Police and army bomb squads keep asking us for a heavy six-wheeled bomb disposal robot: a remote-controlled vehicle with an arm, a gripper and cameras, so that nobody has to walk up to the device. We'd build about 40 a year, each to order for one customer who adds his own bits and pieces. It has to pick 30 kg off the ground 1.5 m ahead of the front tyres, or 1 m out from the tyres at the side, and work all the way round without moving the vehicle. It should grip things up to 300 mm wide. They also want to fire at least four of their own tools from it, and those circuits must be dead unless someone has armed them.

It must get through a door with 800 mm clear and stow in a van space 1.8 m long and 1.6 m high. Keep it under 320 kg. Out there it meets 35° banks, 100 mm kerbs and rubble, rain and mud, from −20 to 50 °C. It should do at least 2.5 km/h. The electrics are 24 V, and a charge has to last 3 hours at 400 W on average. Customers must be able to replace batteries locally, without dangerous-goods freight.

It's driven by radio from 500 m, or by cable. There must be a stop button on the vehicle. If power or the link goes, it mustn't drop its load or roll away. I'd like the build cost under €70,000, and I don't want money sunk in tooling that 40 a year will never pay back.

## Design

## What the numbers demand

The tyres' front edge lies 755 mm ahead of the turret axis, so 1.5 m beyond it means 30 kg at 2,255 mm. The van leaves 1,800 − 755 = 1,045 mm ahead of that axis. The arm must more than double its length.

At 320 kg, a 35° bank asks 320 × 9.81 × sin 35° × 0.215 / 6 = 65 Nm a wheel on average. With the weight shared evenly, skid turning can ask no more than the tyre grips: 0.7 × 523 N × 0.215 m = 79 Nm.

## Choices that set the layout

| Question | Taken | Weighed against it | Why that loses |
|---|---|---|---|
| Reach | Lower arm leaning back, telescopic boom forward | Straight telescopic boom on the turret | Stowed, its wrist sits at about 900 mm; 900 + 500 stroke + 560 to the grip = 1,960 mm |
| Uneven ground | End axles rock, with locking bolts | Sprung wheels | Six springs would need locking before every lift |
| Drive | A motor for each wheel | One motor a side with chains | Chains would have to cross the rocking joints |
| Lifting | Three hydraulic cylinders, one pump | Electric screw actuators | Three motors, gearboxes and brakes out in the rain instead of one pump in a closed case |
| Batteries | Two lead-acid, 12 V 70 Ah | Lithium | Lighter, but dearer and dangerous goods |
| Structure | Titanium sheet | Steel; welded aluminium | Steel adds about 45 kg to some 60 kg of sheet and uses up the mass allowance; 5052 softens at welds to about 90 MPa yield, against 275 MPa |

## Hull and rocking axles

The hull floor is 150 mm up. Wheel motors lie end to end, each stopping 5 mm from the centre line. The hull narrows by 15° between the end wheels, so these can rock ±15°. Over the 550 mm track that gives 550 × sin 15° = 142 mm between left and right.

Each axle box turns on a 60 mm hollow pivot in bronze bushes, with the motor cables through its 24 mm bore. A 12 mm spring bolt holds it level or 12° to either side. Both axles are bolted while the arm works. While driving only the leading one rocks, so the hull cannot flop on two pivots.

## An arm that folds over its own hull

The 655 mm lower arm swings from 30° above the rear horizontal to 48° above the front one. This carries the elbow from 567 mm behind the axis to 438 mm ahead. Each beam is two 5 mm plates on a 32 mm core. The boom is a welded 3 mm box.

The telescope is a 98.6 × 78.6 × 3.3 mm tube on six acetal pads. Fully out, the payload bends it at the front guide with 30 × 9.81 × 1.153 = 339 Nm, or 12 MPa on 28.7 cm³. The head adds roughly half again. Stiffness and wear govern, not strength.

## Force at each axis

| Axis | Asked | Given |
|---|---|---|
| Wheel | 79 Nm in a spot turn; about 123 Nm at the rear on a 35° bank | 72 Nm rated, 180 peak |
| Turret | 30 kg at 2.5 m on a 10° cross slope: 128 Nm; the arm itself about as much | 300 Nm, self-locking worm |
| Shoulder | about 1,320 Nm, estimate | 2 × 11 kN pull (1,583 mm² × 7 MPa) × 0.10 m = 2,200 Nm |
| Elbow | about 8.9 kN, estimate | 11 kN rated; 1,963 mm² × 7 MPa = 13.7 kN when pushing |
| Telescope | At most 60 kg × 9.81 = 589 N of weight, plus 0.2 × 3.3 kN = 660 N of pad friction | 1,500 N, Tr20 × 4 screw |
| Wrist pitch | 30 × 9.81 × 0.56 = 165 Nm, plus about 39 for the head | 230 Nm |
| Wrist roll | 30 kg held 100 mm off axis: 29 Nm | 40 Nm |
| Claw | 294 N / (2 × 0.4 friction) = 368 N a finger | about 390 N at the tips, estimate; 5.3 kN screw |

The turret turns on a 282 mm slewing ring with twelve M8 screws in each race. A strain wave gear fits the pitch drive inside the wrist knuckle. The claw's tips press only 6% harder than 30 kg asks, so the load could slip. Its screw drive and fingers must be resized for 2 × 368 = 736 N a finger. The motor already fills the spindle's bore, so the spindle must widen too; whether the pitch drive's spare 230 − 165 − 39 = 26 Nm carries the added weight is to be checked.

## Making 40 a year without dies

| Pieces | Material | Process | What it asks of the shape |
|---|---|---|---|
| Hull, deck, axle boxes, turret, arm plates, boom | Titanium grade 2 | Laser, brake, TIG | Flat blanks; pivot holes reamed after welding |
| Lids, covers | Aluminium 5052-H32 | Laser, brake | Inside bends of 1.5 times the thickness |
| Arm cores, knuckle, head, claw body | Aluminium 6061-T6 | Milled | Rounded pockets |
| Telescope tube | Aluminium 6061-T6 | Sawn extrusion, milled | 0.7 mm skim on each face |
| Wheel hubs, spindle, crosshead | Aluminium 7075-T6 | Turned | Stepped round forms |
| Axles, cylinder pins, gears | 42CrMo4 | Turned; gears hobbed | Keys or clip grooves |
| Bushes, claw nut | Phosphor bronze | Turned | Sleeves, some flanged |
| Fingers, links | Titanium grade 2 | Laser, reamed | Teeth in the profile |
| Camera hoods | PA12 | Nylon powder printing | Thick bosses for screws |
| Guide pads, terminal plates | Acetal | Milled | Open channels |

Motors, cylinders, pump, slewing ring, rims and tyres are bought.

## Power, cables and firing

A 200 A fuse and a contactor feed the drive rail. A separate logic rail keeps radio and cameras alive after a stop. The stop button breaks the contactor, the axle locks and the arming relay. Slip rings in the turret and wrist let both turn endlessly. Cylinder hoses loop round the foot pins on a 30 mm radius. Six pairs of tool terminals are each to lie shorted on their own relay, which must pull in only when armed.

## Building it and getting back in

Hull first, then axle boxes, wheel drives, slewing ring and turret. Batteries and arm beams follow, then the middle cylinder, the boom, the outer cylinders and the wrist. The wheels go on last. Batteries come out under latched lids after two M6 screws each. Changing the slew motor means taking the ring off, so it is depot work.

## Check against the brief

Five things called for in this text aren't in the model that follows: the stronger claw, the warmed battery bays, the load-holding valves on the cylinders, the wheel brakes' torque and the firing relays' circuits. All five must be added before its release.

- **30 kg at 1.5 m ahead, 1 m aside:** missed by the claw, which with a twofold reserve against slipping holds 2 × 0.4 × 390 / 2 / 9.81 = 16 kg. The reach is to be tested: the load chart allows 30 kg to 1,745 mm ahead of the tyres and 1,187 mm outside them, at an estimated tipping factor of 1.2.
- **All-round work:** met on level ground, with an endless turret. On a slope the load chart shortens the reach, and above about 10° the slew motor lacks torque at full reach.
- **300 mm grip:** opening met, about 347 mm at the tips. At 300 mm only the fingers' ends hold, so the grip there is to be tested.
- **800 mm door:** met, 725 mm over the tyres.
- **Van space:** met, about 1,560 mm long with the head folded down and 1,420 mm high with the camera tilted up. The mast can therefore stay fixed.
- **320 kg:** not shown. The specification says 275 kg, but a sum by groups gives about 290 kg, without the additions above. Add their masses, then weigh the first one.
- **2.5 km/h:** met, 3.2 km/h.
- **35° bank:** straight up, to be tested: the average of 65 Nm a wheel is within the rating, but the rear pair carries about 1/3 + 460 × tan 35° / (2 × 540) = 63% of the weight. It needs some 6 × 65 × 0.63 / 2 = 123 Nm a wheel, above the 72 rated and below the 180 peak, so how long the motors stand that is to be worked out. The tyres need friction of 0.70. Crosswise, to be tested: with the centre of mass an estimated 460 mm up and in the middle, it would tip at about atan(275 / 460) = 31°. On a side slope the controller therefore holds the arm out uphill, with the centre of mass 100 mm off the middle, for atan(375 / 460) = 39°. That takes 290 × 0.1 = 29 kg m of the arm's roughly 75 at full reach, and 29 × 9.81 × sin 35° = 163 Nm of the slew motor's 300; a tilt test has to confirm it. On a bank the controller also keeps the vehicle's turns to the turret's 15° a second, since with the arm downhill it would tip at atan(175 / 460) = 21°.
- **100 mm kerbs and rubble:** 142 mm of rocking and 150 mm of clearance; climbing to be tested.
- **3 h at 400 W:** met when warm, missed in the cold. It asks 1,200 Wh, and at this rate lead-acid gives only about 80% of its nominal charge. Batteries of 60 Ah would stop at 2 × 12 × 60 × 0.8 = 1,150 Wh, or 2.9 h. Those of 70 Ah, in the same case, give 2 × 12 × 70 × 0.8 = 1,344 Wh when new, or 3.4 h, and must be changed once a tenth of that is lost. At −20 °C about half the nominal 1,680 Wh is left, some 2.1 h. For the cold, the bays need foam and heating from the charger; the foam's thickness and the heating power are to be worked out, then proved by a 3 h run at −20 °C.
- **Local batteries:** met, common L3 size.
- **Rain, mud, −20 to 50 °C:** to be tested.
- **Four firing circuits:** met in number, six. That they stay dead unless armed isn't shown: the boards are modelled bare, so their relay circuits, and what a welded contact would do, are to be worked out and tested.
- **Customers' own equipment:** met, three rails on the boom.
- **Stop and power loss:** a stop button is fitted. Spring brakes, load-holding valves and self-locking screws are meant to hold vehicle and load, but the wheel brakes' torque isn't specified yet. It must be set for each wheel's share on a 35° bank, and the hold there is to be tested.
- **Radio at 500 m:** to be tested; a cable socket is fitted.
- **€70,000:** not costed; that must be done from suppliers' prices before release. Lead-acid batteries, laser-cut sheet, bought drives and no dies serve it; titanium works against it.
- **40 a year:** met, no piece needs dies of its own.

Weak spots: without springs the middle wheels unload as the front climbs a kerb. The three cylinders share 3 l/min, so combined moves are slow. On grippy ground spot turns can run the wheel motors above their rating, as a steep bank does; their heating has to be calculated for both. The load-holding valves sit in the pump unit, so a burst hose would let the arm sink. They must sit on the cylinders' ports instead, where room has to be found.

design.py (build123d, millimetres) builds the pieces and their assembly, and ends with product, the parts list, where each made piece names the folder of its shop programs. Part 1 of 5:

FILE: design.py
"""Six-wheeled bomb disposal robot: x forward, y to its left, z up, the origin on the floor under the turret."""

from math import acos, atan2, cos, degrees, dist, hypot, pi, radians, sin, tan

from build123d import *


X, Y, Z = Vector(1, 0, 0), Vector(0, 1, 0), Vector(0, 0, 1)
SIDES = (-1, 1)  # right, left
ON_BASE = (Align.CENTER, Align.CENTER, Align.MIN)
PITCH = {3: 0.5, 4: 0.7, 5: 0.8, 6: 1, 8: 1.25, 10: 1.5, 12: 1, 20: 1.5}  # M12 and M20 are the fine threads of lamps, sensors, cameras and locks
CLEAR = {3: 3.4, 4: 4.5, 5: 5.5, 6: 6.6, 8: 9, 10: 11}
LEAD = 0.5  # lead-in of bores and shaft ends
HUB_PROUD, CENTRE_DEPTH = 0.5, 16  # a screwed-on hub stands proud of its shaft's tapped end
PILOT = 3.4  # for 4.2 thread-forming screws in nylon


def polar(r, angle):
    return r * cos(radians(angle)), r * sin(radians(angle))


def circle_of(d, count, start=0):
    return [polar(d / 2, start + 360 * k / count) for k in range(count)]


def four(x, y, about=(0, 0)):
    return [(about[0] + i * x, about[1] + j * y) for i in SIDES for j in SIDES]


def pair(x, y=0):
    return [(-x, y), (x, y)]


def shifted(points, by):
    return [(x + by[0], y + by[1]) for x, y in points]


# Wheels; heights along a wheel's axis count from the hull's side
TYRE_R, TYRE_W, AXLE_PITCH = 215, 175, 540
CARCASS_R, CROWN_R, TREAD_PITCHES = 208, 150, 24
RIM_R, BEAD_R, RIM_MID = 115, 101.5, 110  # eight-inch bead seat
HUB_FOOT, HUB_FACE, HUB_TOP, DISC_T, HUB_CAP_T = 103, 120, 136, 5, 5
WHEEL_BOLTS = circle_of(100, 4, 45)
WHEEL_BEARINGS, WHEEL_SEAL = (20, 75), 94
HOUSING_BOLTS, HOUSING_FLANGE, SPIGOT_D, SPIGOT_L = circle_of(114, 6), 13, 98, 4
SHIELD_D, SHIELD_T = 208, 2
WHEEL_MOTOR_BOLTS = circle_of(84, 6, 30)
MOTOR_KEY, HUB_KEY = -22, 119  # middles of the DIN 6885 keys

# Hull
HULL_X, HULL_Y, HULL_T, FLOOR_Z, FLOOR_T, BULKHEAD_T = 450, 165, 5, 150, 3, 10
INNER_Y, FLOOR_TOP = HULL_Y - HULL_T, FLOOR_Z + FLOOR_T
FLOOR_DRAINS = pair(400) + pair(110)
TAPER_X, TAPER = 355, 15  # the hull narrows between the end wheels, so that they can rock
NOSE_Y = INNER_Y - (HULL_X - TAPER_X - 1.5 * HULL_T * tan(radians(TAPER / 2))) * tan(radians(TAPER))
BAY_X, SILL_Z, SHELF_T, SEAT_Z, SEAT_T = 167, 268, 5, 400, 15  # inner bulkheads, shelf and the slewing ring's seat
SEAT_BOLT_Y, SHELF_BOLT_Y = (-146, -120, 120, 146), 80
DECK_Z, DECK_X, DECK_Y, DECK_SLOPE, GUARD_L, SHEET = 460, 144, 320, 55, 130, 3
DECK_POSTS = four(55, 149)
APRON_BOLTS = [(22, y) for y in (-150, -50, 50, 150)]
LID_X, LID_Z, LID_SLOPE, LID_L = 200, 396, 12, 258
TONGUE = 22
HANDLE_AT, HANDLE_Y, HANDLE_SPAN = 155, 100, 160
SOCKET_AT, VENT_AT, LATCH_AT, LATCH_BOLTS = (85, -135), (146, -56), 140, [(0, -92), (0, -122)]
HOOD_BOLTS = four(65, 31, (135, 0))
BATTERY, BATTERY_X = (175, 278, 190), 268  # L3 case
BAR_X, BAR_Z = 245, FLOOR_TOP + BATTERY[2] + 12
DRIVE_EYE, HOOD_TOP, STOP_X = (448, 398), 430, 304
CONTROLLERS, CONTROLLER_BOLTS = [(-75, -98), (-75, 98)], four(60, 35)  # on the shelf
SWITCHGEAR = [(95, y) for y in (-105, 90, 130)]  # contactor, turret breaker and inclinometer
FUSES = pair(45, 303)  # charge and main fuse, on the front bulkhead right under the lid
POWER_BOARD_AT, FOOT_BOLTS = (85, 0), pair(34)
BOARD, BOARD_BOLTS, BOARD_LIFT = (84, 108, 1.6), four(38, 50), 5
PLUGS = {  # pin 1 of each board's keyed sockets
    "power": {"inlet": (-36.5, 34), "key": (-22.8, 47), "trunk": (-2, 48), "stop": (22.5, 48), "front camera": (37, 24), "rear camera": (37, 8), "tether": (37, -12), "bus": (-37, -2),
              "coil": (-28, -48), "front lock": (-16, -48), "rear lock": (0, -48)},
    "boom": {"drive in": (-30, 47), "drive out": (-30, 36), "harness": (-37, 16), "link": (-37, -12), "camera": (12, 48), "radio": (37, 28), "right limit": (37, 14), "left limit": (37, 1),
             "fold": (37, -12), "tool 1": (12.5, -48), "tool 2": (25.5, -48)},
    "wrist": {"drive in": (-30, 47), "drive out": (-30, 36), "link in": (-37, 12), "link out": (-37, -9), "motor 1": (-1.6, 47), "motor 2": (14.4, 47), "encoder 1": (37, 12), "encoder 2": (37, -4),
              "brake": (-28, -48), "lamp": (-17, -48), "camera": (-5, -48), "tool 1": (12.5, -48), "tool 2": (25.5, -48)},
}

# Rocking axle boxes
BOX_BACK, BOX_FRONT, BOX_Y, BOX_TOP, BOX_CHIN, BOX_SIDE_T, BOX_FLOOR_T, CHIN_X = 465, 612, 121, 309, 184, 8, 4, 578
NOSE_BOLTS = [(y, z) for y in (-59, 0, 59) for z in (198, 281)] + pair(86, 245)
ROCK_Z, ROCK_RANGE, ROCK_STOP_R, ROCK_STOP = 235, 15, 100, (36, 16, 12)
PIVOT_L, PIVOT_BOLTS, PIVOT_HOUSING_BOLTS = 70, circle_of(46, 6), circle_of(104, 6)
LOCK_R, LOCK_BEARING, LOCK_STEP = 88, -43, 12  # a spring bolt holds each axle level, or one step to either side
LOCK_AT, LOCK_BOSS_T, LOCK_STROKE = polar(LOCK_R, LOCK_BEARING), 12, 10
LOCK_Z = BOX_BACK - HULL_X + BULKHEAD_T
LOOP_X, LOOP_RISE, LOOP_REACH, LOOP_DROP, LOOP_R, LOOP_D = 560, 26, 86, 84, 16, 8

# Turret
RING_Z, TURRET_Z, TURRET_T = SEAT_Z + SEAT_T, 478, 10
TURRET_TOP = TURRET_Z + TURRET_T
SLEW_MODULE, RING_TEETH, SLEW_TEETH, SLEW_FACE, SLEW_BEARING = 3, 92, 17, 28, 135
SLEW_TOP, SLEW_COLLAR = 50, 24  # the pinion's top over its motor's flange, and the shaft below the pinion
SLEW_AT = polar(SLEW_MODULE * (RING_TEETH + SLEW_TEETH) / 2, SLEW_BEARING)
INNER_RACE_BOLTS, OUTER_RACE_BOLTS, SLEW_MOTOR_BOLTS = circle_of(170, 12, 15), circle_of(240, 12), four(28, 28)
SLEW_PILOT, TURRET_RING_BOLTS = 60, circle_of(74, 4, 45)  # the slew motor goes onto the ring seat on the bench
SHOULDER_Z, FOOT, BEAM_Y, HORN_T, HORN_GAP = 525, (168, 35), 175, 10, 44
ELBOW_FOOT = (150, 25)  # the middle cylinder's pin; with the boom's lug it keeps the shut cylinder 12 degrees short of the dead centre
DOWEL_AT = (0, -21)  # keeps the shoulder pin from turning
CASE_X, CASE_L, CASE_Y, CASE_H, CASE_END_T = -162, 176, 120, 158, 8
CASE_FOOT_BOLTS, CASE_BOLT_H, ARM_CONTROLLER_X = (-70, 10), (30, 125), -190
ENTRY_X, ENTRY_W, ENTRY_Z = CASE_X + CASE_L / 2, 76, (518, 502)  # where cables and hoses enter the case, in two rows
ENTRY_Y = {"telescope": -62, "right": -40, "elbow": -24, "trunk": -5, "signals": 7, "sensors": 24, "left": 40, "harness": 62}
PACK_BOLTS, VALVE_X, HOSE_D = four(50, 80, (ARM_CONTROLLER_X, 0)), -98, 9  # the hydraulic pack stands over the controller
HOSE_BEND = 30  # radius of the loops round the cylinders' feet; the 3/16 inch thermoplastic hose takes 25
PACK_Z = TURRET_TOP + DECK_Z - SHEET - RING_Z
TURRET_GEAR = [(ARM_CONTROLLER_X, s * 90) for s in SIDES]  # wrist breaker and junction block
JUNCTION_AT = TURRET_GEAR[1]

# Lower arm: along it from the shoulder, and toward its actuator
ARM_L, ARM_ANGLE, EAR = 655, 30, (611, 102)
ARM_PLATE_T, ARM_CORE_T, BUSH_L = 5, 32, 43
ARM_BOLTS = [(80 + 41 * k, 44) for k in range(12)] + [(80 + 42 * k, -18) for k in (*range(9), 10, 11)] + [(572, 56), (607, 62), (645, 58), (580, -6), (612, -8)]
CATCH_AT, CATCH_BOLTS = (458, -36), pair(14)

# Lift actuators: hydraulic cylinders 68 square, bore 50, rod 22, eyes of 16
LIFT_SIDE, LIFT_CAPS, PISTON_AT = 68, ((32, 70), (345, 380)), 40
OUTER_LIFT, ELBOW_LIFT = (470, 270, 410), (440, 320, 395)  # length when shut, stroke, length to the nose; run fully out, the outer pair stops the lower arm above the control case
GUARD_AT, GUARD_BOLTS = 362, [(0, -25), (0, 25)]
FORK_PLAY, CLAW_PLAY = 0.8, 0.3  # end play of the pins over the arm's forks, which are welded on spacers, and over the claw
PORTS, SENSOR_AT, FITTING_H, FITTING_L = (54, 358), (22, 44), 9, 36  # on one flank: foot end, rod end; ISO 6149 M10 x 1

# Boom: along it from the elbow, and up
BOOM_ANGLE, BOOM_Y, BOOM_REAR, BOOM_END = 15, 67, -62, 1185
BOOM_FLOOR, BOOM_ROOF, BOOM_HIGH, RAMP = -31, 67, 107, (385, 545)
BORE_Y = BOOM_Y - SHEET
RAMP_ANGLE = degrees(atan2(BOOM_HIGH - BOOM_ROOF, RAMP[1] - RAMP[0]))
WING_Y, WING_T, WING_REAR, WING_KNEE, WING_TOP, WING_TAPER = 140, 5, -58, 20, 55, (150, 270)
LUG, LUG_GAP, LUG_BAR = (350, -45), 32, (50, 30)
LUG_WINDOW = (22, 88, 76)  # behind and ahead of the lug, and width: the shut cylinder's eye and guard dip into the floor
GUIDES, GUIDE_BOLTS = (290, 765, 1135), (-2, 38)
SHIM_T, DOUBLER_T = 0.5, 5  # the guide shims are chosen to suit the welded boom
SWITCH_BOLTS, PLUG_AT, TERMINAL_AT = [(556, -24), (686, -24)], (826, -6), (500, 18)
SWITCH_T, SWITCH_EDGES = 12.5, (-6.5, 21.5)  # below and above its bolts: the limit switch faces the inner boom's flank
TERMINAL_T, TERMINAL_WAY, TERMINAL_BOLTS, TERMINAL_POSTS = 13, 8, pair(12, -11), pair(9, 8)
TERMINAL_LEAD = (TERMINAL_AT[0], TERMINAL_AT[1] + TERMINAL_POSTS[0][1])
RAIL_BOLTS, ANTENNA_AT, ANTENNA_BOLTS = pair(36), (-40, -82), circle_of(32, 3, 270)
REAR_BOLTS, HARNESS_AT, POST_LEAD_AT = four(56, 60, (0, 38)), (70, 105), (300, -30)
BOOM_BOARD_AT, STANDOFF_L = (0, 35), 16  # inside the rear cover
FOLD_AT, FOLD_REACH = (27, 65), 12  # the left arm's ear covers this switch at 33 degrees between arm and boom
DRAIN_AT = (-47, 0)
TUBE_STOCK, SKIM, TAIL_CHAMFER = (100, 80, 4), 0.7, 1.5  # the extrusion is milled true all round
TUBE, TUBE_V, TUBE_ENDS, STROKE = (TUBE_STOCK[0] - 2 * SKIM, TUBE_STOCK[1] - 2 * SKIM, TUBE_STOCK[2] - SKIM), 18, (250, 1163), 500
PAD_L, PAD_RAMP, SCREW_END = 50, (10, 2), TUBE_ENDS[0] + 35 + STROKE
LEAD_WAY, LEAD_HOLE, COIL_U, COIL_R, COIL_TURNS, COIL_PITCH = (38, 19), 11, 870, 26, 12, 14  # the wrist lead beside the screw, and its coil beyond it
BLOCK_U, BLOCK_L, BLOCK_BOLTS, TELESCOPE_MOTOR_BOLTS = 190, 38, four(41, 31), circle_of(64, 4)
BOOM_DRAINS = [(BLOCK_U + 8, s * (BORE_Y - 9)) for s in SIDES] + [(u - PAD_L, 0) for u in GUIDES[1:]]  # rain drains ahead of the bulkhead and behind the guides
NUT_BOLTS, NUT_PLATE_BOLTS, NECK_BOLTS = circle_of(44, 4, 45), [(260, -28), (260, 28)], four(15, 14, (1135, -8))

# Camera post, on the boom's right
POST_U, POST_T, POST_Y, POST_TOP, PAN_Y, PAN_U = 370, 20, -140, 305, -172, 385
BRACKET_BOLTS, POST_BOLTS, PAN_BASE_BOLTS = four(12, 36, (416, 18)), (5, 50), [(-5, -20), (-5, 20)]
PAN_FOOT, PAN_BASE_H, PAN_LID_T, PAN_LID_BOLTS = 14, 40, 4, four(40, 35, (-15, 0))
PAN_SERVO_BOLTS, HORN_BOLTS, TILT_AT = four(22, 11, (-8, 0)), circle_of(16, 4, 45), (60, 42)
PAN_OUTLET_D = 8  # the pan servo's cable outlet rises through the yoke's floor
YOKE_COVER_BOLTS = [(-46, 32), (-20, 48), (6, 64), (26, 68)]
BEZEL_T, BEZEL_BOLTS, LAMPS = 24, four(26, 21), pair(46, 4)

# Wrist head: along the claw from the pitch axis, and up
WRIST, WRIST_ANGLE = (1228, 8), 60
HEAD_Y, HEAD_PLATE_T, CHEEK_T, GASKET_GAP, HEAD_TOP, HEAD_BOTTOM = 68, 8, 33, 0.8, 60, -56
CHEEK_Y = HEAD_Y + HEAD_PLATE_T
CHEEK_BOLTS, CHEEK_END, EAR_LAMP = four(54, 48, (138, -1)), 240, (57, 100)
KNUCKLE_R, KNUCKLE_Y, CAP_BOLTS = 64, 54, circle_of(119, 6, 30)
SPLINE_BOLTS, FLEX_BOLTS, PITCH_MOTOR_BOLTS = circle_of(100, 8, 22.5), circle_of(34, 6), circle_of(50, 4, 45)  # size 32 strain wave gear
TRUNNION_BOLTS, FLEX_PINS, TRUNNION_PINS = circle_of(76, 8, 22.5), circle_of(40, 2, 90), circle_of(76, 2, 90)  # the pins carry the pitch torque
PITCH_MOTOR_Z, PITCH_COLLAR, WAVE_HUB = -3, 18, (7, 25)  # across the knuckle: the motor's flange, its shaft's collar, and the wave generator's two faces
NECK_WAY = [(-122, 24), (-44, 42)]  # the wrist lead's hole through the neck, along it and to the left
WRIST_BOARD_AT, CHEEK_LEADS, BREATHER_AT = (138, -1), [(10, 5), (30, 12)], (38, 0)
NOSE_S, NOSE_L, NOSE_SIDE_BOLTS = 228, 62, four(14, 42, (264, 0))
MOTOR_PLATE_S, MOTOR_PLATE_BOLTS = 186, [(191, -2), (191, -32)]
COVER_S, COVER_BOLTS = 67, [(191, -15), (191, 15), (264, -56), (264, 56)]
SIDE_TERMINAL, TOP_TERMINAL_S, TOP_TERMINAL_Y = (264, 2), 246, 24
WRIST_EYE, WRIST_HOOD_BOLTS, HOOD_GLAND_AT, HOOD_LEAD_AT = (180, 116), four(26, 24, (112, 0)), (58, 128), (172, 0)  # the lead enters under the camera, behind the roll gears
ROLL_MODULE, ROLL_TEETH, ROLL_PINION_TEETH, ROLL_GEAR_S = 1.5, 52, 18, 212
PINION_Z, PINION_FACE, PINION_COLLAR, PINION_SHIM, PINION_BEARING_W = ROLL_GEAR_S - 1 - MOTOR_PLATE_S, 16, 16, 1.5, 6  # along the roll motor's shaft
ROLL_BEARING = 5.5 * 360 / ROLL_TEETH
ROLL_AT = polar(ROLL_MODULE * (ROLL_TEETH + ROLL_PINION_TEETH) / 2, ROLL_BEARING)
ROLL_MOTOR_BOLTS, SLIP_RING_BOLTS, CLAW_MOTOR_BOLTS = circle_of(35, 4, 45), circle_of(72, 2, ROLL_BEARING + 90), circle_of(23, 4, 45)
CLAW_MOTOR_S, THRUST_S = 284, 309

# Claw: along it from the pitch axis, and outward
FLANGE_S, FLANGE_BOLTS, BODY_END = 313, four(*polar(38.5, 55)), 403
LINK_ROOT, LINK_TIP, FINGER_ROOT, FINGER_TIP = (381, 59), (483, 71), (454, 21), (677, 112)
FINGER_BOLTS = [(503, 53), (525, 105), (573, 124), (619, 122)]
CROSSHEAD_S, CLAW_NUT, CLAW_NUT_BOLTS, CLAW_LEAD = 372, (365, 386), circle_of(33, 4, 45), 2  # Tr12 x 2
FINGER_GAP, FINGER_T, CLAW_RANGE = 32, 5, (-19.2, 15)
CLAW_THREAD = (335, CLAW_NUT[1] + CLAW_RANGE[1])
THRUST_THREAD = (THRUST_S + 16.5, CLAW_THREAD[0] - 4)
FINGER_W = FINGER_GAP / 2 + FINGER_T


# ---------------------------------------------------------------- places

def at(x=0, y=0, z=0, way=Z, across=None):
    """A place whose z points along way and whose x points across."""
    return Plane((x, y, z), across or (Y if abs(way.X) > 0.99 else X), way).location


def upright(y):
    """Stands a plate on edge, lengthwise, with its underside at y and its thickness toward the right."""
    return at(y=y, way=-Y)


def spots(place, points, z=0):
    return [place * Pos(x, y, z) for x, y in points]


def under(place, points, z=0):
    return [p * Rot(180, 0, 0) for p in spots(place, points, z)]


def flanks(place, points, y, sides=SIDES):
    """Places that look outward from both flanks of a link."""
    return [place * at(u, s * y, v, s * Y, -s * X) for s in sides for u, v in points]


def each(places, *inner):
    return [p * q for p in places for q in inner]


HERE = Location()
ENDS = [HERE, Rot(0, 0, 180)]  # front, rear
WHEELS = [at(x, s * HULL_Y, TYRE_R, s * Y) for x in (AXLE_PITCH, 0, -AXLE_PITCH) for s in SIDES]
LID = Pos(LID_X, 0, LID_Z) * Rot(0, LID_SLOPE, 0)
PIVOT = at(BOX_BACK, 0, ROCK_Z, -X, -Y)
SLEW_DRIVE = Pos(*SLEW_AT, SEAT_Z)
ARM = Pos(0, 0, SHOULDER_Z) * Rot(0, 0, 180) * Rot(0, -ARM_ANGLE, 0)
BOOM = Pos((ARM * Pos(ARM_L, 0, 0)).position) * Rot(0, -BOOM_ANGLE, 0)
KNUCKLE = BOOM * at(WRIST[0], 0, WRIST[1], -Y)
HEAD = BOOM * Pos(WRIST[0], 0, WRIST[1]) * Rot(0, WRIST_ANGLE, 0)
SPINDLE = HEAD * at(way=X)
PAN_BASE = BOOM * Pos(PAN_U, PAN_Y, POST_TOP)
YOKE = PAN_BASE * Pos(0, 0, PAN_BASE_H + PAN_LID_T + 2)
TILT = YOKE * Pos(TILT_AT[0], 0, TILT_AT[1])
RAILS = [Pos(75, 0, BOOM_HIGH + SHEET), Pos(sum(RAMP) / 2, 0, (BOOM_HIGH + BOOM_ROOF) / 2) * Rot(0, RAMP_ANGLE, 0) * Pos(0, 0, SHEET), Pos(645, 0, BOOM_ROOF + SHEET)]
HOOD_GLAND = at(HOOD_GLAND_AT[0], 0, HOOD_GLAND_AT[1], -X)
TOP_TERMINALS = [at(TOP_TERMINAL_S, s * TOP_TERMINAL_Y, HEAD_TOP + SHEET, Z, Y) for s in SIDES]
TOP_TERMINAL_BOLTS = [(p.position.X, p.position.Y) for t in TOP_TERMINALS for p in spots(t, TERMINAL_BOLTS)]


# ---------------------------------------------------------------- features

def outline(*corners):
    """A face through corners (x, y), or (x, y, radius) where one is rounded."""
    points, runs = [Vector(c[0], c[1]) for c in corners], []
    for k, (corner, p) in enumerate(zip(corners, points)):
        if len(corner) == 2:
            runs.append([p])
            continue
        a, b = (points[k - 1] - p).normalized(), (points[(k + 1) % len(points)] - p).normalized()
        half, r = acos(a.dot(b)) / 2, corner[2]
        runs.append([p + a * (r / tan(half)), p + (a + b).normalized() * (r / sin(half) - r), p + b * (r / tan(half))])
    edges = []
    for run, following in zip(runs, runs[1:] + runs[:1]):
        edges += [Edge.make_three_point_arc(*run)] if len(run) == 3 else []
        edges += [Edge.make_line(run[-1], following[0])] if (run[-1] - following[0]).length > 1e-6 else []
    face = Face(Wire(edges))
    return face if face.normal_at().Z > 0 else -face


def about_x(*half):
    return outline(*half, *[(c[0], -c[1], *c[2:]) for c in reversed(half)])


def about_y(*half):
    return outline(*half, *[(-c[0], *c[1:]) for c in reversed(half)])


def panel(x0, x1, y0, y1, r=0):
    return outline(*[(x, y, r) if r else (x, y) for x, y in ((x0, y0), (x1, y0), (x1, y1), (x0, y1))])


def blended(d, face, radius):
    """A disc and a face as one, rounded where their edges cross."""
    with BuildSketch() as s:
        Circle(d / 2)
        add(face)
        fillet([v for v in s.vertices() if abs(hypot(v.X, v.Y) - d / 2) < 1e-4 and abs(v.Y) > 1], radius)
    return s.sketch


def section(*corners):
    """Half the section of a round piece, corners (radius, z)."""
    return Plane.XZ * outline(*corners)


def stepped(start, steps, sign):
    """One side of a section through steps (diameter, up to z), with a lead-in at both ends."""
    line = []
    for d, z in steps:
        line, start = line + [(d / 2, start), (d / 2, z)], z
    (r0, z0), (r1, z1) = line[0], line[-1]
    return [(r0 + sign * LEAD, z0), (r0, z0 + LEAD), *line[1:-1], (r1, z1 - LEAD), (r1 + sign * LEAD, z1)]


def turned(start, outside, inside=()):
    """The section of a stepped shaft or sleeve."""
    bore = stepped(start, inside, 1) if inside else [(0, start), (0, outside[-1][1])]
    return section(*stepped(start, outside, -1), *reversed(bore))


def boss(d, z0, z1, place=HERE, mode=Mode.ADD):
    add(Solid.make_cylinder(d / 2, z1 - z0, Plane(place * Pos(0, 0, z0))), mode=mode)


def sink(places, *corners):
    tool = Solid.revolve(section((0, 0), *corners, (0, corners[-1][1])), 360, Axis.Z)
    add([tool.moved(p) for p in places], mode=Mode.SUBTRACT)


def holes(places, d, depth):
    sink(places, (d / 2, 0), (d / 2, -depth))


def seats(places, d, depth):
    """Holes that something fits, with a lead-in."""
    sink(places, (d / 2 + LEAD, 0), (d / 2, -LEAD), (d / 2, -depth))


def tapped(places, d, depth):
    """Blind threads; the core hole goes three pitches deeper."""
    core = (d - PITCH[d]) / 2
    sink(places, (d / 2, 0), (d / 2, -depth), (core, -depth), (core, -depth - 3 * PITCH[d]))


def countersunk(places, d, depth):
    """For ISO 10642 heads."""
    sink(places, (1.12 * d, 0), (CLEAR[d] / 2, CLEAR[d] / 2 - 1.12 * d), (CLEAR[d] / 2, -depth))


def pierce(points, d, t):
    holes(spots(HERE, points, t), d, t)


def past_bend(edge, t, angle):
    """Where a sheet goes on after a bend that starts at edge (x outward); a positive angle folds up. The inside radius is 1.5 t."""
    centre = 2.5 * t if angle > 0 else -1.5 * t
    return edge * Pos(0, 0, centre) * Rot(0, -angle, 0) * Pos(0, 0, -centre)


def flange(edge, width, t, angle, leg=0):
    """Adds a bend and a straight leg to a sheet, and gives the leg's far edge."""
    hinge = Axis((0, 0, 2.5 * t), -Y) if angle > 0 else Axis((0, 0, -1.5 * t), Y)
    add(Solid.revolve(Plane.YZ * panel(-width / 2, width / 2, 0, t), abs(angle), hinge).moved(edge))
    if leg:
        extrude(past_bend(edge, t, angle) * panel(0, leg, -width / 2, width / 2), t)
    return past_bend(edge, t, angle) * Pos(leg, 0, 0)


def involute(module, teeth, backlash):
    """A spur gear's face, 20 degrees, with a tooth on +x."""
    pitch = module * teeth / 2
    base, tip, root = pitch * cos(radians(20)), pitch + module, pitch - 1.25 * module
    unroll = lambda r: tan(acos(min(base / r, 1))) - acos(min(base / r, 1))
    half = lambda r: degrees((pi * module / 2 - backlash) / (2 * pitch) + unroll(pitch) - unroll(r))
    point = lambda r, k, s: polar(r, 360 * k / teeth + s * half(r))
    low, edges = max(base, root), []
    for k in range(teeth):
        for s in SIDES:
            edges.append(Edge.make_three_point_arc(*[point(r, k, s) for r in (low, (low + tip) / 2, tip)]))
            edges += [Edge.make_line(point(root, k, s), point(low, k, s))] if low > root else []
        edges.append(Edge.make_three_point_arc(*[point(tip, k, s) for s in (-1, 0, 1)]))
        edges.append(Edge.make_line(point(root, k, 1), point(root, k + 1, -1)))
    face = Face(Wire(edges))
    return face if face.normal_at().Z > 0 else -face


def keyway(width, reach, z0, z1, mode=Mode.SUBTRACT):
    extrude(Pos(0, 0, z0) * panel(0, reach, -width / 2, width / 2), z1 - z0, mode=mode)


def key_face(length, width):
    return panel(-length / 2, length / 2, -width / 2, width / 2, width / 2)


MOTOR_KEY_SEAT, HUB_KEY_SEAT, ROLL_KEY_SEAT = at(6.5, 0, MOTOR_KEY, X, Z), at(8.5, 0, HUB_KEY, X, Z), at(21.5, 0, ROLL_GEAR_S + 8.5, X, Z)
DECK = Pos(0, 0, DECK_Z - SHEET)
DECK_SLOPES = [past_bend(end * Pos(DECK_X, 0, 0), SHEET, -DECK_SLOPE) for end in ENDS]
LATCHES = flanks(LID, [(LATCH_AT, SHEET)], HULL_Y)


# ---------------------------------------------------------------- hull

def make_hull_side():
    top, corner = DECK_Z - SHEET, DECK_X + 2
    rim = lambda x: LID_Z - (x - LID_X) * tan(radians(LID_SLOPE))
    leg = past_bend(Pos(TAPER_X, 0, 0), HULL_T, -TAPER)
    length, knee = (HULL_X - leg.position.X) / cos(radians(TAPER)), rim(TAPER_X + 3.5)
    latch_bolts = [(s * p.position.X, p.position.Z) for s in SIDES for p in spots(LATCHES[0], LATCH_BOLTS)]
    with BuildPart() as p:
        flange(Pos(TAPER_X, (FLOOR_Z + knee) / 2, 0), knee - FLOOR_Z, HULL_T, -TAPER)
        extrude(leg * outline((0, FLOOR_Z), (length, FLOOR_Z), (length, rim(HULL_X + 1.5)), (0, knee)), HULL_T)
        mirror(about=Plane.YZ)
        extrude(about_y((TAPER_X, FLOOR_Z), (TAPER_X, knee), (TAPER_X - 5, rim(TAPER_X - 5)), (LID_X, LID_Z), (corner + (top - LID_Z) / tan(radians(DECK_SLOPE)), LID_Z), (corner, top, 6)), HULL_T)
        pierce([(0, TYRE_R)], SPIGOT_D + 0.4, HULL_T)
        pierce(shifted(HOUSING_BOLTS, (0, TYRE_R)), 5, HULL_T)
        pierce(latch_bolts, 4, HULL_T)
        pierce(pair(BAR_X, BAR_Z), CLEAR[6], HULL_T)
    return p.part


def make_hull_floor():
    with BuildPart() as p:
        knee = HULL_X - (INNER_Y - NOSE_Y) / tan(radians(TAPER))
        extrude(about_x((HULL_X, NOSE_Y), (knee, INNER_Y, 8), (-knee, INNER_Y, 8), (-HULL_X, NOSE_Y)), FLOOR_T)
        seats(under(HERE, FLOOR_DRAINS), 8, FLOOR_T)
    return p.part


def make_end_bulkhead():
    with BuildPart() as p:
        extrude(panel(-NOSE_Y, NOSE_Y, FLOOR_TOP, 342), BULKHEAD_T)
        pierce([(0, ROCK_Z)], 80.4, BULKHEAD_T)
        pierce(shifted(PIVOT_HOUSING_BOLTS, (0, ROCK_Z)), CLEAR[6], BULKHEAD_T)
        pierce([(-LOCK_AT[0], ROCK_Z + LOCK_AT[1])], 20.6, BULKHEAD_T)
        pierce([q for c in FUSES for q in shifted(FOOT_BOLTS, c)], 4, BULKHEAD_T)
    return p.part


def make_inner_bulkhead():
    with BuildPart() as p:
        extrude(about_y((INNER_Y, FLOOR_TOP), (INNER_Y, 222), (138, 222, 5), (138, 248, 5), (INNER_Y, 248), (INNER_Y, SEAT_Z), (106, SEAT_Z), (106, SILL_Z, 5)), BULKHEAD_T)
        extrude(panel(-115, 115, 182, 244, 20), BULKHEAD_T, mode=Mode.SUBTRACT)
        tapped([at(y, SEAT_Z, BULKHEAD_T / 2, Y) for y in SEAT_BOLT_Y], 6, 13)
        tapped([at(s * SHELF_BOLT_Y, SILL_Z, BULKHEAD_T / 2, Y) for s in SIDES], 5, 11)
    return p.part


def make_battery_tray():
    x, y = BATTERY[0] / 2 + 0.5, BATTERY[1] / 2 + 0.5
    with BuildPart() as p:
        extrude(panel(-x - 6, x + 6, -y - 8, y + 8, 8), 5)
        extrude(panel(-x, x, -y, y, 3), 5, mode=Mode.SUBTRACT)
    return p.part


def make_battery_bar():
    with BuildPart() as p:
        Box(20, 2 * INNER_Y - 0.4, 20)
        tapped(flanks(HERE, [(0, 0)], INNER_Y - 0.2), 6, 13)
    return p.part


def make_battery_pad():  # 3 mm foam, squeezed to 2
    with BuildPart() as p:
        Box(20, 240, 3, align=ON_BASE)
    return p.part


def make_shelf():
    with BuildPart() as p:
        extrude(about_x((177, 98, 4), (152, 98, 3), (152, 150, 6), (-152, 150, 6), (-152, 98, 3), (-177, 98, 4)), SHELF_T)
        extrude(panel(-135, -15, -32, 32, 15), SHELF_T, mode=Mode.SUBTRACT)
        pierce(four(BAY_X, SHELF_BOLT_Y), CLEAR[5], SHELF_T)
        pierce([q for c in CONTROLLERS for q in shifted(CONTROLLER_BOLTS, c)] + [q for c in SWITCHGEAR for q in shifted(FOOT_BOLTS, c)], 4, SHELF_T)
        pierce(shifted(BOARD_BOLTS, POWER_BOARD_AT), 3, SHELF_T)
    return p.part


def make_ring_seat():
    with BuildPart() as p:
        extrude(panel(-175, 175, 1 - INNER_Y, INNER_Y - 1, 6), SEAT_T)
        seats(spots(HERE, [(0, 0), SLEW_AT], SEAT_T), SLEW_PILOT, SEAT_T)
        pierce(TURRET_RING_BOLTS, 4, SEAT_T)
        pierce(INNER_RACE_BOLTS, 8, SEAT_T)
        pierce(DECK_POSTS + shifted(SLEW_MOTOR_BOLTS, SLEW_AT), 6, SEAT_T)
        countersunk(spots(HERE, [(s * BAY_X, y) for s in SIDES for y in SEAT_BOLT_Y], SEAT_T), 6, SEAT_T)
    return p.part


def make_deck():
    notch = HULL_Y + 6
    with BuildPart() as p:
        extrude(panel(-DECK_X, DECK_X, -DECK_Y, DECK_Y), SHEET)
        for end, slope in zip(ENDS, DECK_SLOPES):
            flange(end * Pos(DECK_X, 0, 0), 2 * DECK_Y, SHEET, -DECK_SLOPE)
            extrude(slope * about_x((0, DECK_Y), (GUARD_L - 14, DECK_Y, 10), (GUARD_L, DECK_Y - 12, 10), (GUARD_L + 34, notch + 22, 10), (GUARD_L + 34, notch, 4), (61.5, notch, 3)), SHEET)
        pierce([(0, 0)], 272, SHEET)
        pierce(DECK_POSTS, CLEAR[6], SHEET)
        holes(spots(DECK_SLOPES[0], APRON_BOLTS, SHEET), 4, SHEET)
    return p.part


def make_deck_apron():
    with BuildPart() as p:
        extrude(panel(-12, 40, -170, 170, 5), SHEET)
        pierce(APRON_BOLTS, CLEAR[4], SHEET)
    return p.part


def make_deck_post():
    height = DECK_Z - SHEET - RING_Z
    with BuildPart() as p:
        revolve(turned(0, [(14, height)], [(CLEAR[6], height)]))
    return p.part


def make_bay_lid():
    y = HULL_Y + 4
    with BuildPart() as p:
        extrude(about_x((LID_L, NOSE_Y + 9), (TAPER_X + 5 - LID_X, y, 20), (-9, y, 3), (-9, INNER_Y - 1, 2), (-TONGUE, INNER_Y - 1, 3)), SHEET)
        flange(Pos(LID_L, 0, 0), 2 * (NOSE_Y + 9), SHEET, LID_SLOPE - 90, 16)
        pierce(four(HANDLE_SPAN / 2, HANDLE_Y, (HANDLE_AT, 0)), CLEAR[6], SHEET)
        pierce(HOOD_BOLTS, CLEAR[4], SHEET)
        pierce([SOCKET_AT], 22.3, SHEET)
        pierce([VENT_AT], 12.3, SHEET)
        for s in SIDES:
            extrude(Pos(LATCH_AT, s * (HULL_Y - 11.5)) * panel(-8.3, 8.3, -1.8, 1.8), SHEET, mode=Mode.SUBTRACT)
        extrude(panel(75, 215, -22, 22, 15), SHEET, mode=Mode.SUBTRACT)  # cable way
    return p.part


def make_lid_strip():
    with BuildPart() as p:
        Box(10, 2 * INNER_Y - 4, 3, align=ON_BASE)
    return p.part


def bezel_face(inset=0):
    return about_y((40 - inset / 2, inset - 30, 8), (66 - inset, inset / 2 - 14, 8), (66 - inset, 22 - inset / 2, 5), (52 - inset / 2, 30 - inset, 8))


def camera_mouth(face):
    """Room for the camera and lamps behind a bezel, and the pilots of its screws."""
    extrude(face * panel(-56, 56, -14, 14, 6), -18, mode=Mode.SUBTRACT)
    holes(spots(face, BEZEL_BOLTS), PILOT, 16)


def make_drive_camera_hood():
    face, rear = at(DRIVE_EYE[0], 0, DRIVE_EYE[1], X), 258
    with BuildPart() as p:
        extrude(at(rear, 0, 0, X) * about_y((42, 330), (42, HOOD_TOP - 8), (34, HOOD_TOP)), DRIVE_EYE[0] - rear)
        loft([face * Pos(0, 0, -46) * panel(-41, 41, -29, 23), face * Pos(0, 0, -22) * panel(-62, 62, -12, 20)])
        extrude(face * bezel_face(), -22)
        extrude(Pos(0, 0, 330) * panel(rear + 4, DRIVE_EYE[0] - 17, -24, 24, 8), HOOD_TOP - 334, mode=Mode.SUBTRACT)
        extrude(Pos(0, 0, 330) * panel(rear + 24, 385, -37, 37, 8), HOOD_TOP - 341, mode=Mode.SUBTRACT)
        split(bisect_by=Plane(LID * Pos(0, 0, SHEET)))
        camera_mouth(face)
        holes(under(LID, HOOD_BOLTS, SHEET), PILOT, 15)
        holes([Pos(STOP_X, 0, HOOD_TOP)], 22.3, 5)
    return p.part


def make_bezel():
    with BuildPart() as p:
        extrude(bezel_face(), BEZEL_T)
        boss(52, BEZEL_T, BEZEL_T + 2)
        seats([Pos(0, 0, BEZEL_T + 2)], 44, 8)
        seats(spots(HERE, LAMPS, BEZEL_T), 28, 6)
        pierce([(0, 0)], 20.5, BEZEL_T)  # the camera is turned upright, then locked by its nut
        pierce(LAMPS, 12, BEZEL_T)
        pierce(BEZEL_BOLTS, CLEAR[4], BEZEL_T)
    return p.part


# ---------------------------------------------------------------- axle boxes

def make_axle_box_back():
    with BuildPart() as p:
        extrude(panel(-BOX_Y, BOX_Y, FLOOR_Z, BOX_TOP), BULKHEAD_T)
        pierce([(0, ROCK_Z)], 32.3, BULKHEAD_T)
        pierce(shifted(PIVOT_BOLTS, (0, ROCK_Z)), CLEAR[8], BULKHEAD_T)
        pierce(shifted([polar(LOCK_R, 180 - LOCK_BEARING + k * LOCK_STEP) for k in (-1, 0, 1)], (0, ROCK_Z)), 12.5, BULKHEAD_T)
    return p.part


def make_axle_box_side():
    rear = BOX_BACK + BULKHEAD_T
    with BuildPart() as p:
        extrude(outline((rear, FLOOR_Z), (CHIN_X, FLOOR_Z, 10), (BOX_FRONT, BOX_CHIN), (BOX_FRONT, BOX_TOP), (rear, BOX_TOP)), BOX_SIDE_T)
        pierce([(AXLE_PITCH, TYRE_R)], SPIGOT_D + 0.4, BOX_SIDE_T)
        pierce(shifted(HOUSING_BOLTS, (AXLE_PITCH, TYRE_R)), 5, BOX_SIDE_T)
    return p.part


def make_axle_box_top():
    with BuildPart() as p:
        extrude(panel(BOX_BACK + BULKHEAD_T, BOX_FRONT, BOX_SIDE_T - BOX_Y, BOX_Y - BOX_SIDE_T), FLOOR_T)
    return p.part


def make_axle_box_floor():
    y = BOX_Y - BOX_SIDE_T
    with BuildPart() as p:
        extrude(panel(BOX_BACK + BULKHEAD_T, CHIN_X - 4, -y, y), BOX_FLOOR_T)
        flange(Pos(CHIN_X - 4, 0, 0), 2 * y, BOX_FLOOR_T, 45, 43.8)
        pierce([(500, 0)], 8, BOX_FLOOR_T)  # drain
    return p.part


def make_nose_frame():
    with BuildPart() as p:
        extrude(panel(-BOX_Y, BOX_Y, BOX_CHIN, BOX_TOP), HULL_T)
        extrude(panel(-76, 76, 207, 272, 10), HULL_T, mode=Mode.SUBTRACT)
        pierce(NOSE_BOLTS, 5, HULL_T)
    return p.part


def make_nose_cover():
    with BuildPart() as p:
        extrude(panel(-108, 108, BOX_CHIN + 2, BOX_TOP - 2, 4), SHEET)
        pierce(NOSE_BOLTS, CLEAR[5], SHEET)
    return p.part


def make_lashing_loop():
    back = BOX_FRONT + HULL_T - LOOP_X
    with BuildPart() as p:
        with BuildLine(Plane.XZ):
            FilletPolyline((0, 0), (0, LOOP_RISE), (LOOP_REACH, LOOP_RISE), (LOOP_REACH, LOOP_RISE - LOOP_DROP), (back, LOOP_RISE - LOOP_DROP), radius=LOOP_R)
        with BuildSketch():
            Circle(LOOP_D / 2)
        sweep()
    return p.part


def make_rock_stop():
    with BuildPart() as p:
        Box(*ROCK_STOP, align=ON_BASE)
    return p.part


def make_lock_boss():
    with BuildPart() as p:
        Cylinder(16, LOCK_BOSS_T, align=ON_BASE)
        pierce([(0, 0)], 20, LOCK_BOSS_T)
    return p.part


def make_pivot_tube():
    with BuildPart() as p:
        revolve(turned(-8, [(32, 0), (59.92, PIVOT_L)], [(24, PIVOT_L)]))
        tapped(under(HERE, PIVOT_BOLTS), 8, 17)
        tapped(spots(HERE, PIVOT_BOLTS, PIVOT_L), 6, 14)
    return p.part


def make_pivot_housing():
    with BuildPart() as p:
        revolve(turned(5, [(122, 15), (80, PIVOT_L - 5)], [(66, PIVOT_L - 5)]))
        pierce(PIVOT_HOUSING_BOLTS, 6, 15)
    return p.part


def make_pivot_bush():
    with BuildPart() as p:
        revolve(turned(-22, [(66.09, 0), (76, 4.8)], [(60.04, 4.8)]))  # the bore closes by 0.06 as it is pressed in
    return p.part


def make_pivot_retainer():
    with BuildPart() as p:
        Cylinder(38, 8, align=ON_BASE)
        pierce([(0, 0)], 24, 8)
        pierce(PIVOT_BOLTS, CLEAR[6], 8)
    return p.part


def make_hub_spacer():
    length = HULL_Y - BOX_Y
    with BuildPart() as p:
        revolve(turned(-length - SPIGOT_L, [(SPIGOT_D, -length), (126, 0)], [(88, -20), (SPIGOT_D + 0.1, 0)]))
        holes(spots(HERE, HOUSING_BOLTS), CLEAR[5], length)
    return p.part


# ---------------------------------------------------------------- wheels

def make_hub_housing():
    with BuildPart() as p:
        revolve(turned(-SPIGOT_L, [(SPIGOT_D, 0), (126, HOUSING_FLANGE), (96, HOUSING_FLANGE + 4), (68, HUB_FOOT - 1)], [(51.98, WHEEL_BEARINGS[0] + 15), (46, WHEEL_BEARINGS[1]), (51.98, HUB_FOOT - 1)]))  # N7 seats of two 6205
        pierce(HOUSING_BOLTS, CLEAR[5], HOUSING_FLANGE)
        tapped(under(HERE, WHEEL_MOTOR_BOLTS, -SPIGOT_L), 5, 12)
    return p.part


def make_wheel_shield():
    with BuildPart() as p:
        Cylinder(SHIELD_D / 2, SHIELD_T, align=ON_BASE)
        pierce([(0, 0)], 96.4, SHIELD_T)
        pierce(HOUSING_BOLTS, CLEAR[5], SHIELD_T)
    return p.part


def make_stub_axle():
    with BuildPart() as p:
        revolve(turned(-42, [(19.97, 2), (31, WHEEL_BEARINGS[0]), (25.01, WHEEL_BEARINGS[1] + 15), (24.97, HUB_TOP - 0.5)]))
        tapped([Pos(0, 0, HUB_TOP - 0.5)], 10, 18)
        extrude(MOTOR_KEY_SEAT * key_face(36, 6), 6, mode=Mode.SUBTRACT)
        extrude(HUB_KEY_SEAT * key_face(28, 8), 7, mode=Mode.SUBTRACT)
    return p.part


def make_bearing_spacer():
    length = WHEEL_BEARINGS[1] - WHEEL_BEARINGS[0] - 15
    with BuildPart() as p:
        revolve(turned(0, [(31, length)], [(25.2, length)]))
    return p.part


def make_seal_sleeve():
    length = HUB_FOOT - WHEEL_BEARINGS[1] - 15
    with BuildPart() as p:
        revolve(turned(0, [(32, length)], [(25, length)]))
    return p.part


def make_wheel_hub():
    with BuildPart() as p:
        revolve(turned(HUB_FOOT, [(122, HUB_FACE), (50, HUB_TOP)], [(25, HUB_TOP)]))
        pierce(WHEEL_BOLTS, 10, HUB_FACE)
        keyway(8, 15.8, HUB_FOOT, HUB_TOP)
    return p.part


def make_hub_cap():
    with BuildPart() as p:
        revolve(section((5.5, 0), (23, 0), (23, 2), (20, HUB_CAP_T), (5.5, HUB_CAP_T)))
    return p.part


def make_rim():
    face = HUB_FACE - RIM_MID
    with BuildPart() as p:
        revolve(section((RIM_R, -80, 1.5), (RIM_R, -76), (BEAD_R, -74), (BEAD_R, -52), (86, -40), (86, 30), (93, 36), (93, 48), (BEAD_R, 54), (BEAD_R, 74), (RIM_R, 76), (RIM_R, 81, 2),
                        (98, 78, 6), (98, 56, 4), (89.5, 50, 4), (89.5, 38, 4), (82.5, 32, 4), (82.5, face + DISC_T, 10), (25.1, face + DISC_T), (25.1, face), (82.5, face), (82.5, -42), (98, -54), (98, -78, 4)))
        pierce(WHEEL_BOLTS, CLEAR[10], face + DISC_T)
        holes([VALVE], 11.3, 9)  # for a TR412 valve
    return p.part


VALVE = Rot(0, 0, 200) * Pos(86.5, 0, 35) * Rot(0, -42, 0) * Pos(0, 0, 3)


def make_tyre_valve():
    with BuildPart() as p:
        revolve(section((0, -9), (5.7, -9), (5.7, 2), (4, 12), (4, 16), (5, 16), (5, 26, 1), (0, 26)))
    return p.part


def make_tyre():
    half, centre = TYRE_W / 2, CARCASS_R - CROWN_R
    shoulder = (centre + polar(CROWN_R, 22)[0], polar(CROWN_R, 22)[1])
    knob = outline((-9, -17), (0, -11), (9, -17), (5, 0), (9, 17), (0, 11), (-9, 17), (-5, 0))
    on_crown = lambda lean: Pos(centre, 0, 0) * Rot(0, -lean, 0) * at(CROWN_R, 0, 0, X)
    rows = [(0, on_crown(0))] + [(turn, on_crown(s * lean)) for s in SIDES for turn, lean in ((0.5, 9), (0, 18))]
    rows += [(0.5, Pos(186, 0, s * 71) * Rot(0, -s * 46, 0) * at(-2, 0, 0, X)) for s in SIDES]
    with BuildPart() as p:
        with BuildSketch(Plane.XZ):
            with BuildLine():
                Polyline((CARCASS_R - 7, 0), (190, 52), (172, 73), (148, 80), (118, 68), (BEAD_R - 2.2, 62), (BEAD_R - 2.2, 73.5), (RIM_R, 76), (RIM_R + 3, 80))
                ThreePointArc((RIM_R + 3, 80), (145, half), (170, 82))
                ThreePointArc((170, 82), (186, 71.5), shoulder)
                RadiusArc(shoulder, (CARCASS_R, 0), CROWN_R)
                mirror(about=Plane.XZ)
            make_face()
        revolve()
        lug = Solid.extrude(Pos(0, 0, -5) * knob, Z * (TYRE_R - CARCASS_R + 4.9))
        add([lug.moved(Rot(0, 0, 360 * (k + turn) / TREAD_PITCHES) * place) for k in range(TREAD_PITCHES) for turn, place in rows], clean=False)
    return p.part

# ---------------------------------------------------------------- turret

def make_turret_plate():
    with BuildPart() as p:
        extrude(about_x((152, 90, 80), (120, 216, 12), (-72, 216, 20), (-140, 128, 40), (-256, 128, 10)), TURRET_T)
        pierce([(0, 0)], 80, TURRET_T)  # cable way
        pierce(OUTER_RACE_BOLTS, CLEAR[8], TURRET_T)
        countersunk(under(HERE, [(CASE_X + x, s * (CASE_Y - CASE_END_T / 2)) for s in SIDES for x in CASE_FOOT_BOLTS]), 4, TURRET_T)
        pierce([(ARM_CONTROLLER_X + y, x) for x, y in CONTROLLER_BOLTS] + [q for c in TURRET_GEAR for q in shifted(FOOT_BOLTS, c)], 4, TURRET_T)
        pierce(PACK_BOLTS, 6, TURRET_T)
    return p.part


HORN_BASE = TURRET_TOP - SHOULDER_Z


def horn_tip(x, z):
    return [(x + 22, z - 27, 30), (x + 22, z + 22, 21), (x - 18, z + 22, 18)]


def make_shoulder_horn():
    with BuildPart() as p:
        extrude(outline((-60, HORN_BASE), (110, HORN_BASE), *horn_tip(*FOOT), (128, 8, 14), (70, 8, 40), (28, 38, 25), (-34, 38, 30)), HORN_T)
        seats([Pos(0, 0, HORN_T)], 25, HORN_T)
        pierce([DOWEL_AT], 6, HORN_T)
        seats([Pos(*FOOT, HORN_T)], 16, HORN_T)
    return p.part


def make_foot_lug():
    with BuildPart() as p:
        extrude(outline((66, HORN_BASE), (150, HORN_BASE), *horn_tip(*ELBOW_FOOT), (108, -14, 20), (66, HORN_BASE + 8)), HORN_T)
        seats([Pos(*ELBOW_FOOT, HORN_T)], 16, HORN_T)
    return p.part


def make_slew_pinion():
    with BuildPart() as p:
        extrude(involute(SLEW_MODULE, SLEW_TEETH, 0.15), SLEW_FACE)
        seats([Pos(0, 0, SLEW_FACE), Rot(180, 0, 0)], 18, SLEW_FACE)
        keyway(6, 11.8, 0, SLEW_FACE)
    return p.part


CASE_BOLTS = [at(s * CASE_L / 2, h, CASE_END_T / 2, s * X) for s in SIDES for h in CASE_BOLT_H]


def make_control_case_end():
    with BuildPart() as p:
        extrude(about_y((CASE_L / 2, 0), (CASE_L / 2, CASE_H - 0.5, 4)), CASE_END_T)
        tapped([at(x, 0, CASE_END_T / 2, -Y) for x in CASE_FOOT_BOLTS], 4, 12)
        tapped(CASE_BOLTS, 4, 10)
    return p.part


def make_control_case_cover():
    x, leg = CASE_L / 2 - 3, CASE_H - 4
    with BuildPart() as p:
        extrude(panel(-x, x, -CASE_Y, CASE_Y), 2)
        front = flange(Pos(x, 0, 0), 2 * CASE_Y, 2, -90, leg)
        flange(ENDS[1] * Pos(x, 0, 0), 2 * CASE_Y, 2, -90, leg)
        extrude(front * panel(-45, 10, -ENTRY_W, ENTRY_W, 8), 2, mode=Mode.SUBTRACT)  # cable way
        holes([at(s * (x + 5), y, h - CASE_H, s * X) for s in SIDES for y, _ in pair(CASE_Y - CASE_END_T / 2) for h in CASE_BOLT_H], CLEAR[4], 2)
    return p.part


# ---------------------------------------------------------------- lower arm

ARM_ROOT = [(500, 56, 200), (360, 52, 400), (100, 58, 100), (-33, 28, 32), (-33, -33, 32), (200, -27, 400), (360, -30)]
ARM_TIP = [(556, -26, 20), (595, -15, 30), (688, -44, 32), (688, 32, 30)]


def make_arm_plate():
    hook = [(405, -58, 4), (422, -49, 4), (455, -56, 30), (542, -53, 3), (542, -44, 3), (520, -37, 3), (520, -29, 3)]
    with BuildPart() as p:
        extrude(outline(*ARM_ROOT, *hook, *ARM_TIP, (636, 126, 22), (590, 126, 22), (544, 60, 15)), ARM_PLATE_T)
        pierce([(0, 0), (ARM_L, 0)], 32.4, ARM_PLATE_T)
        seats([Pos(*EAR, ARM_PLATE_T)], 16, ARM_PLATE_T)
        pierce(ARM_BOLTS, CLEAR[5], ARM_PLATE_T)
        pierce(shifted(CATCH_BOLTS, CATCH_AT), 4, ARM_PLATE_T)
    return p.part


def make_arm_core():
    with BuildPart() as p:
        extrude(outline(*ARM_ROOT, *ARM_TIP, (664, 72, 10), (580, 72, 20), (544, 58, 15)), ARM_CORE_T)
        extrude(panel(50, 565, -8, 34, 16), ARM_CORE_T, mode=Mode.SUBTRACT)
        seats(spots(HERE, [(0, 0), (ARM_L, 0)], ARM_CORE_T), 32, ARM_CORE_T)
        tapped(spots(HERE, ARM_BOLTS, ARM_CORE_T) + under(HERE, ARM_BOLTS), 5, 9)
    return p.part


def make_stow_catch():  # an eye for the transport strap
    with BuildPart() as p:
        extrude(about_y((26, -10, 6), (30, 12, 8), (8, 20, 10)), 5)
        pierce(CATCH_BOLTS, CLEAR[4], 5)
        pierce([(0, 6)], 10, 5)
    return p.part


def make_arm_bush():
    with BuildPart() as p:
        revolve(turned(-BUSH_L / 2, [(32.09, BUSH_L / 2)], [(25.05, BUSH_L / 2)]))  # the bore closes by 0.06 as it is pressed in
    return p.part


FORK_W = HORN_GAP + 2 * HORN_T
BEAM_W = ARM_CORE_T + 2 * ARM_PLATE_T
ELBOW_Y = BEAM_Y + HORN_GAP / 2


def make_shoulder_pin():
    with BuildPart() as p:
        revolve(turned(-FORK_W - 0.2, [(24.95, 0), (60, 8)]))
        tapped(under(HERE, [(0, 0)], -FORK_W - 0.2), 10, 18)
        pierce([DOWEL_AT], 6.5, 8)
    return p.part


def make_elbow_shaft():
    with BuildPart() as p:
        revolve(turned(-ELBOW_Y, [(24.95, ELBOW_Y)]))
        tapped([Pos(0, 0, ELBOW_Y), *under(HERE, [(0, 0)], -ELBOW_Y)], 10, 18)
    return p.part


def make_elbow_cap():
    with BuildPart() as p:
        revolve(turned(0, [(60, 10)], [(CLEAR[10], 5), (28, 10)]))
    return p.part


def clevis_pin(d, grip, head, crown, groove, clip):
    """A headed pin with a groove for a DIN 6799 clip; the head narrows to its crown."""
    with BuildPart() as p:
        shank = stepped(-grip - 5, [(d - 0.05, -grip - 0.05 - clip), (groove, -grip), (d - 0.05, 0), (head, 2)], -1)[:-1]
        revolve(section((0, -grip - 5), *shank, (crown / 2, 4), (0, 4)))
    return p.part


def make_foot_pin():
    return clevis_pin(16, FORK_W + FORK_PLAY, 26, 22, 12, 1.3)


def make_ear_pin():
    return clevis_pin(16, BEAM_W + FORK_PLAY, 26, 22, 12, 1.3)


def make_lug_pin():
    return clevis_pin(16, 2 * BOOM_Y + FORK_PLAY, 26, 22, 12, 1.3)


def make_rod_guard():
    with BuildPart() as p:
        extrude(about_x((-62, 35, 3), (22, 35, 10), (50, 26, 6)), 2)
        pierce(GUARD_BOLTS, CLEAR[4], 2)
    return p.part


# ---------------------------------------------------------------- boom

def make_boom_side():
    belly = [(WING_TAPER[1], BOOM_FLOOR), (WING_TAPER[1], -46, 4), (295, -77, 12), (360, -77, 12), (395, -52, 20), (545, -48, 60), (650, -88, 300), (770, -99, 20), (778, -66, 8),
             (860, -42, 150), (935, -50, 10), (948, -64, 8), (988, -64, 5), (990, -96, 20), (1034, -96, 20), (1036, -64, 6), (1110, -52, 100), (BOOM_END, -52, 6)]
    with BuildPart() as p:
        extrude(outline((BOOM_REAR, BOOM_FLOOR), *belly, (BOOM_END, BOOM_ROOF), (RAMP[1], BOOM_ROOF), (RAMP[0], BOOM_HIGH, 8), (BOOM_REAR, BOOM_HIGH)), SHEET)
        pierce([(0, 0)], 44.3, SHEET)
        pierce([(750, -75), (1012, -75)], 13, SHEET)  # lifting eyes
        pierce([(110, 45)], 60, SHEET)  # opens the wing
        pierce([LUG], 16.5, SHEET)
        pierce([PLUG_AT], 20, SHEET)
        pierce([(u, v) for u in GUIDES for v in GUIDE_BOLTS] + SWITCH_BOLTS, CLEAR[6], SHEET)
        pierce(BRACKET_BOLTS, CLEAR[5], SHEET)
        pierce(shifted(TERMINAL_BOLTS, TERMINAL_AT), CLEAR[4], SHEET)
        pierce([TERMINAL_LEAD], 5, SHEET)
    return p.part
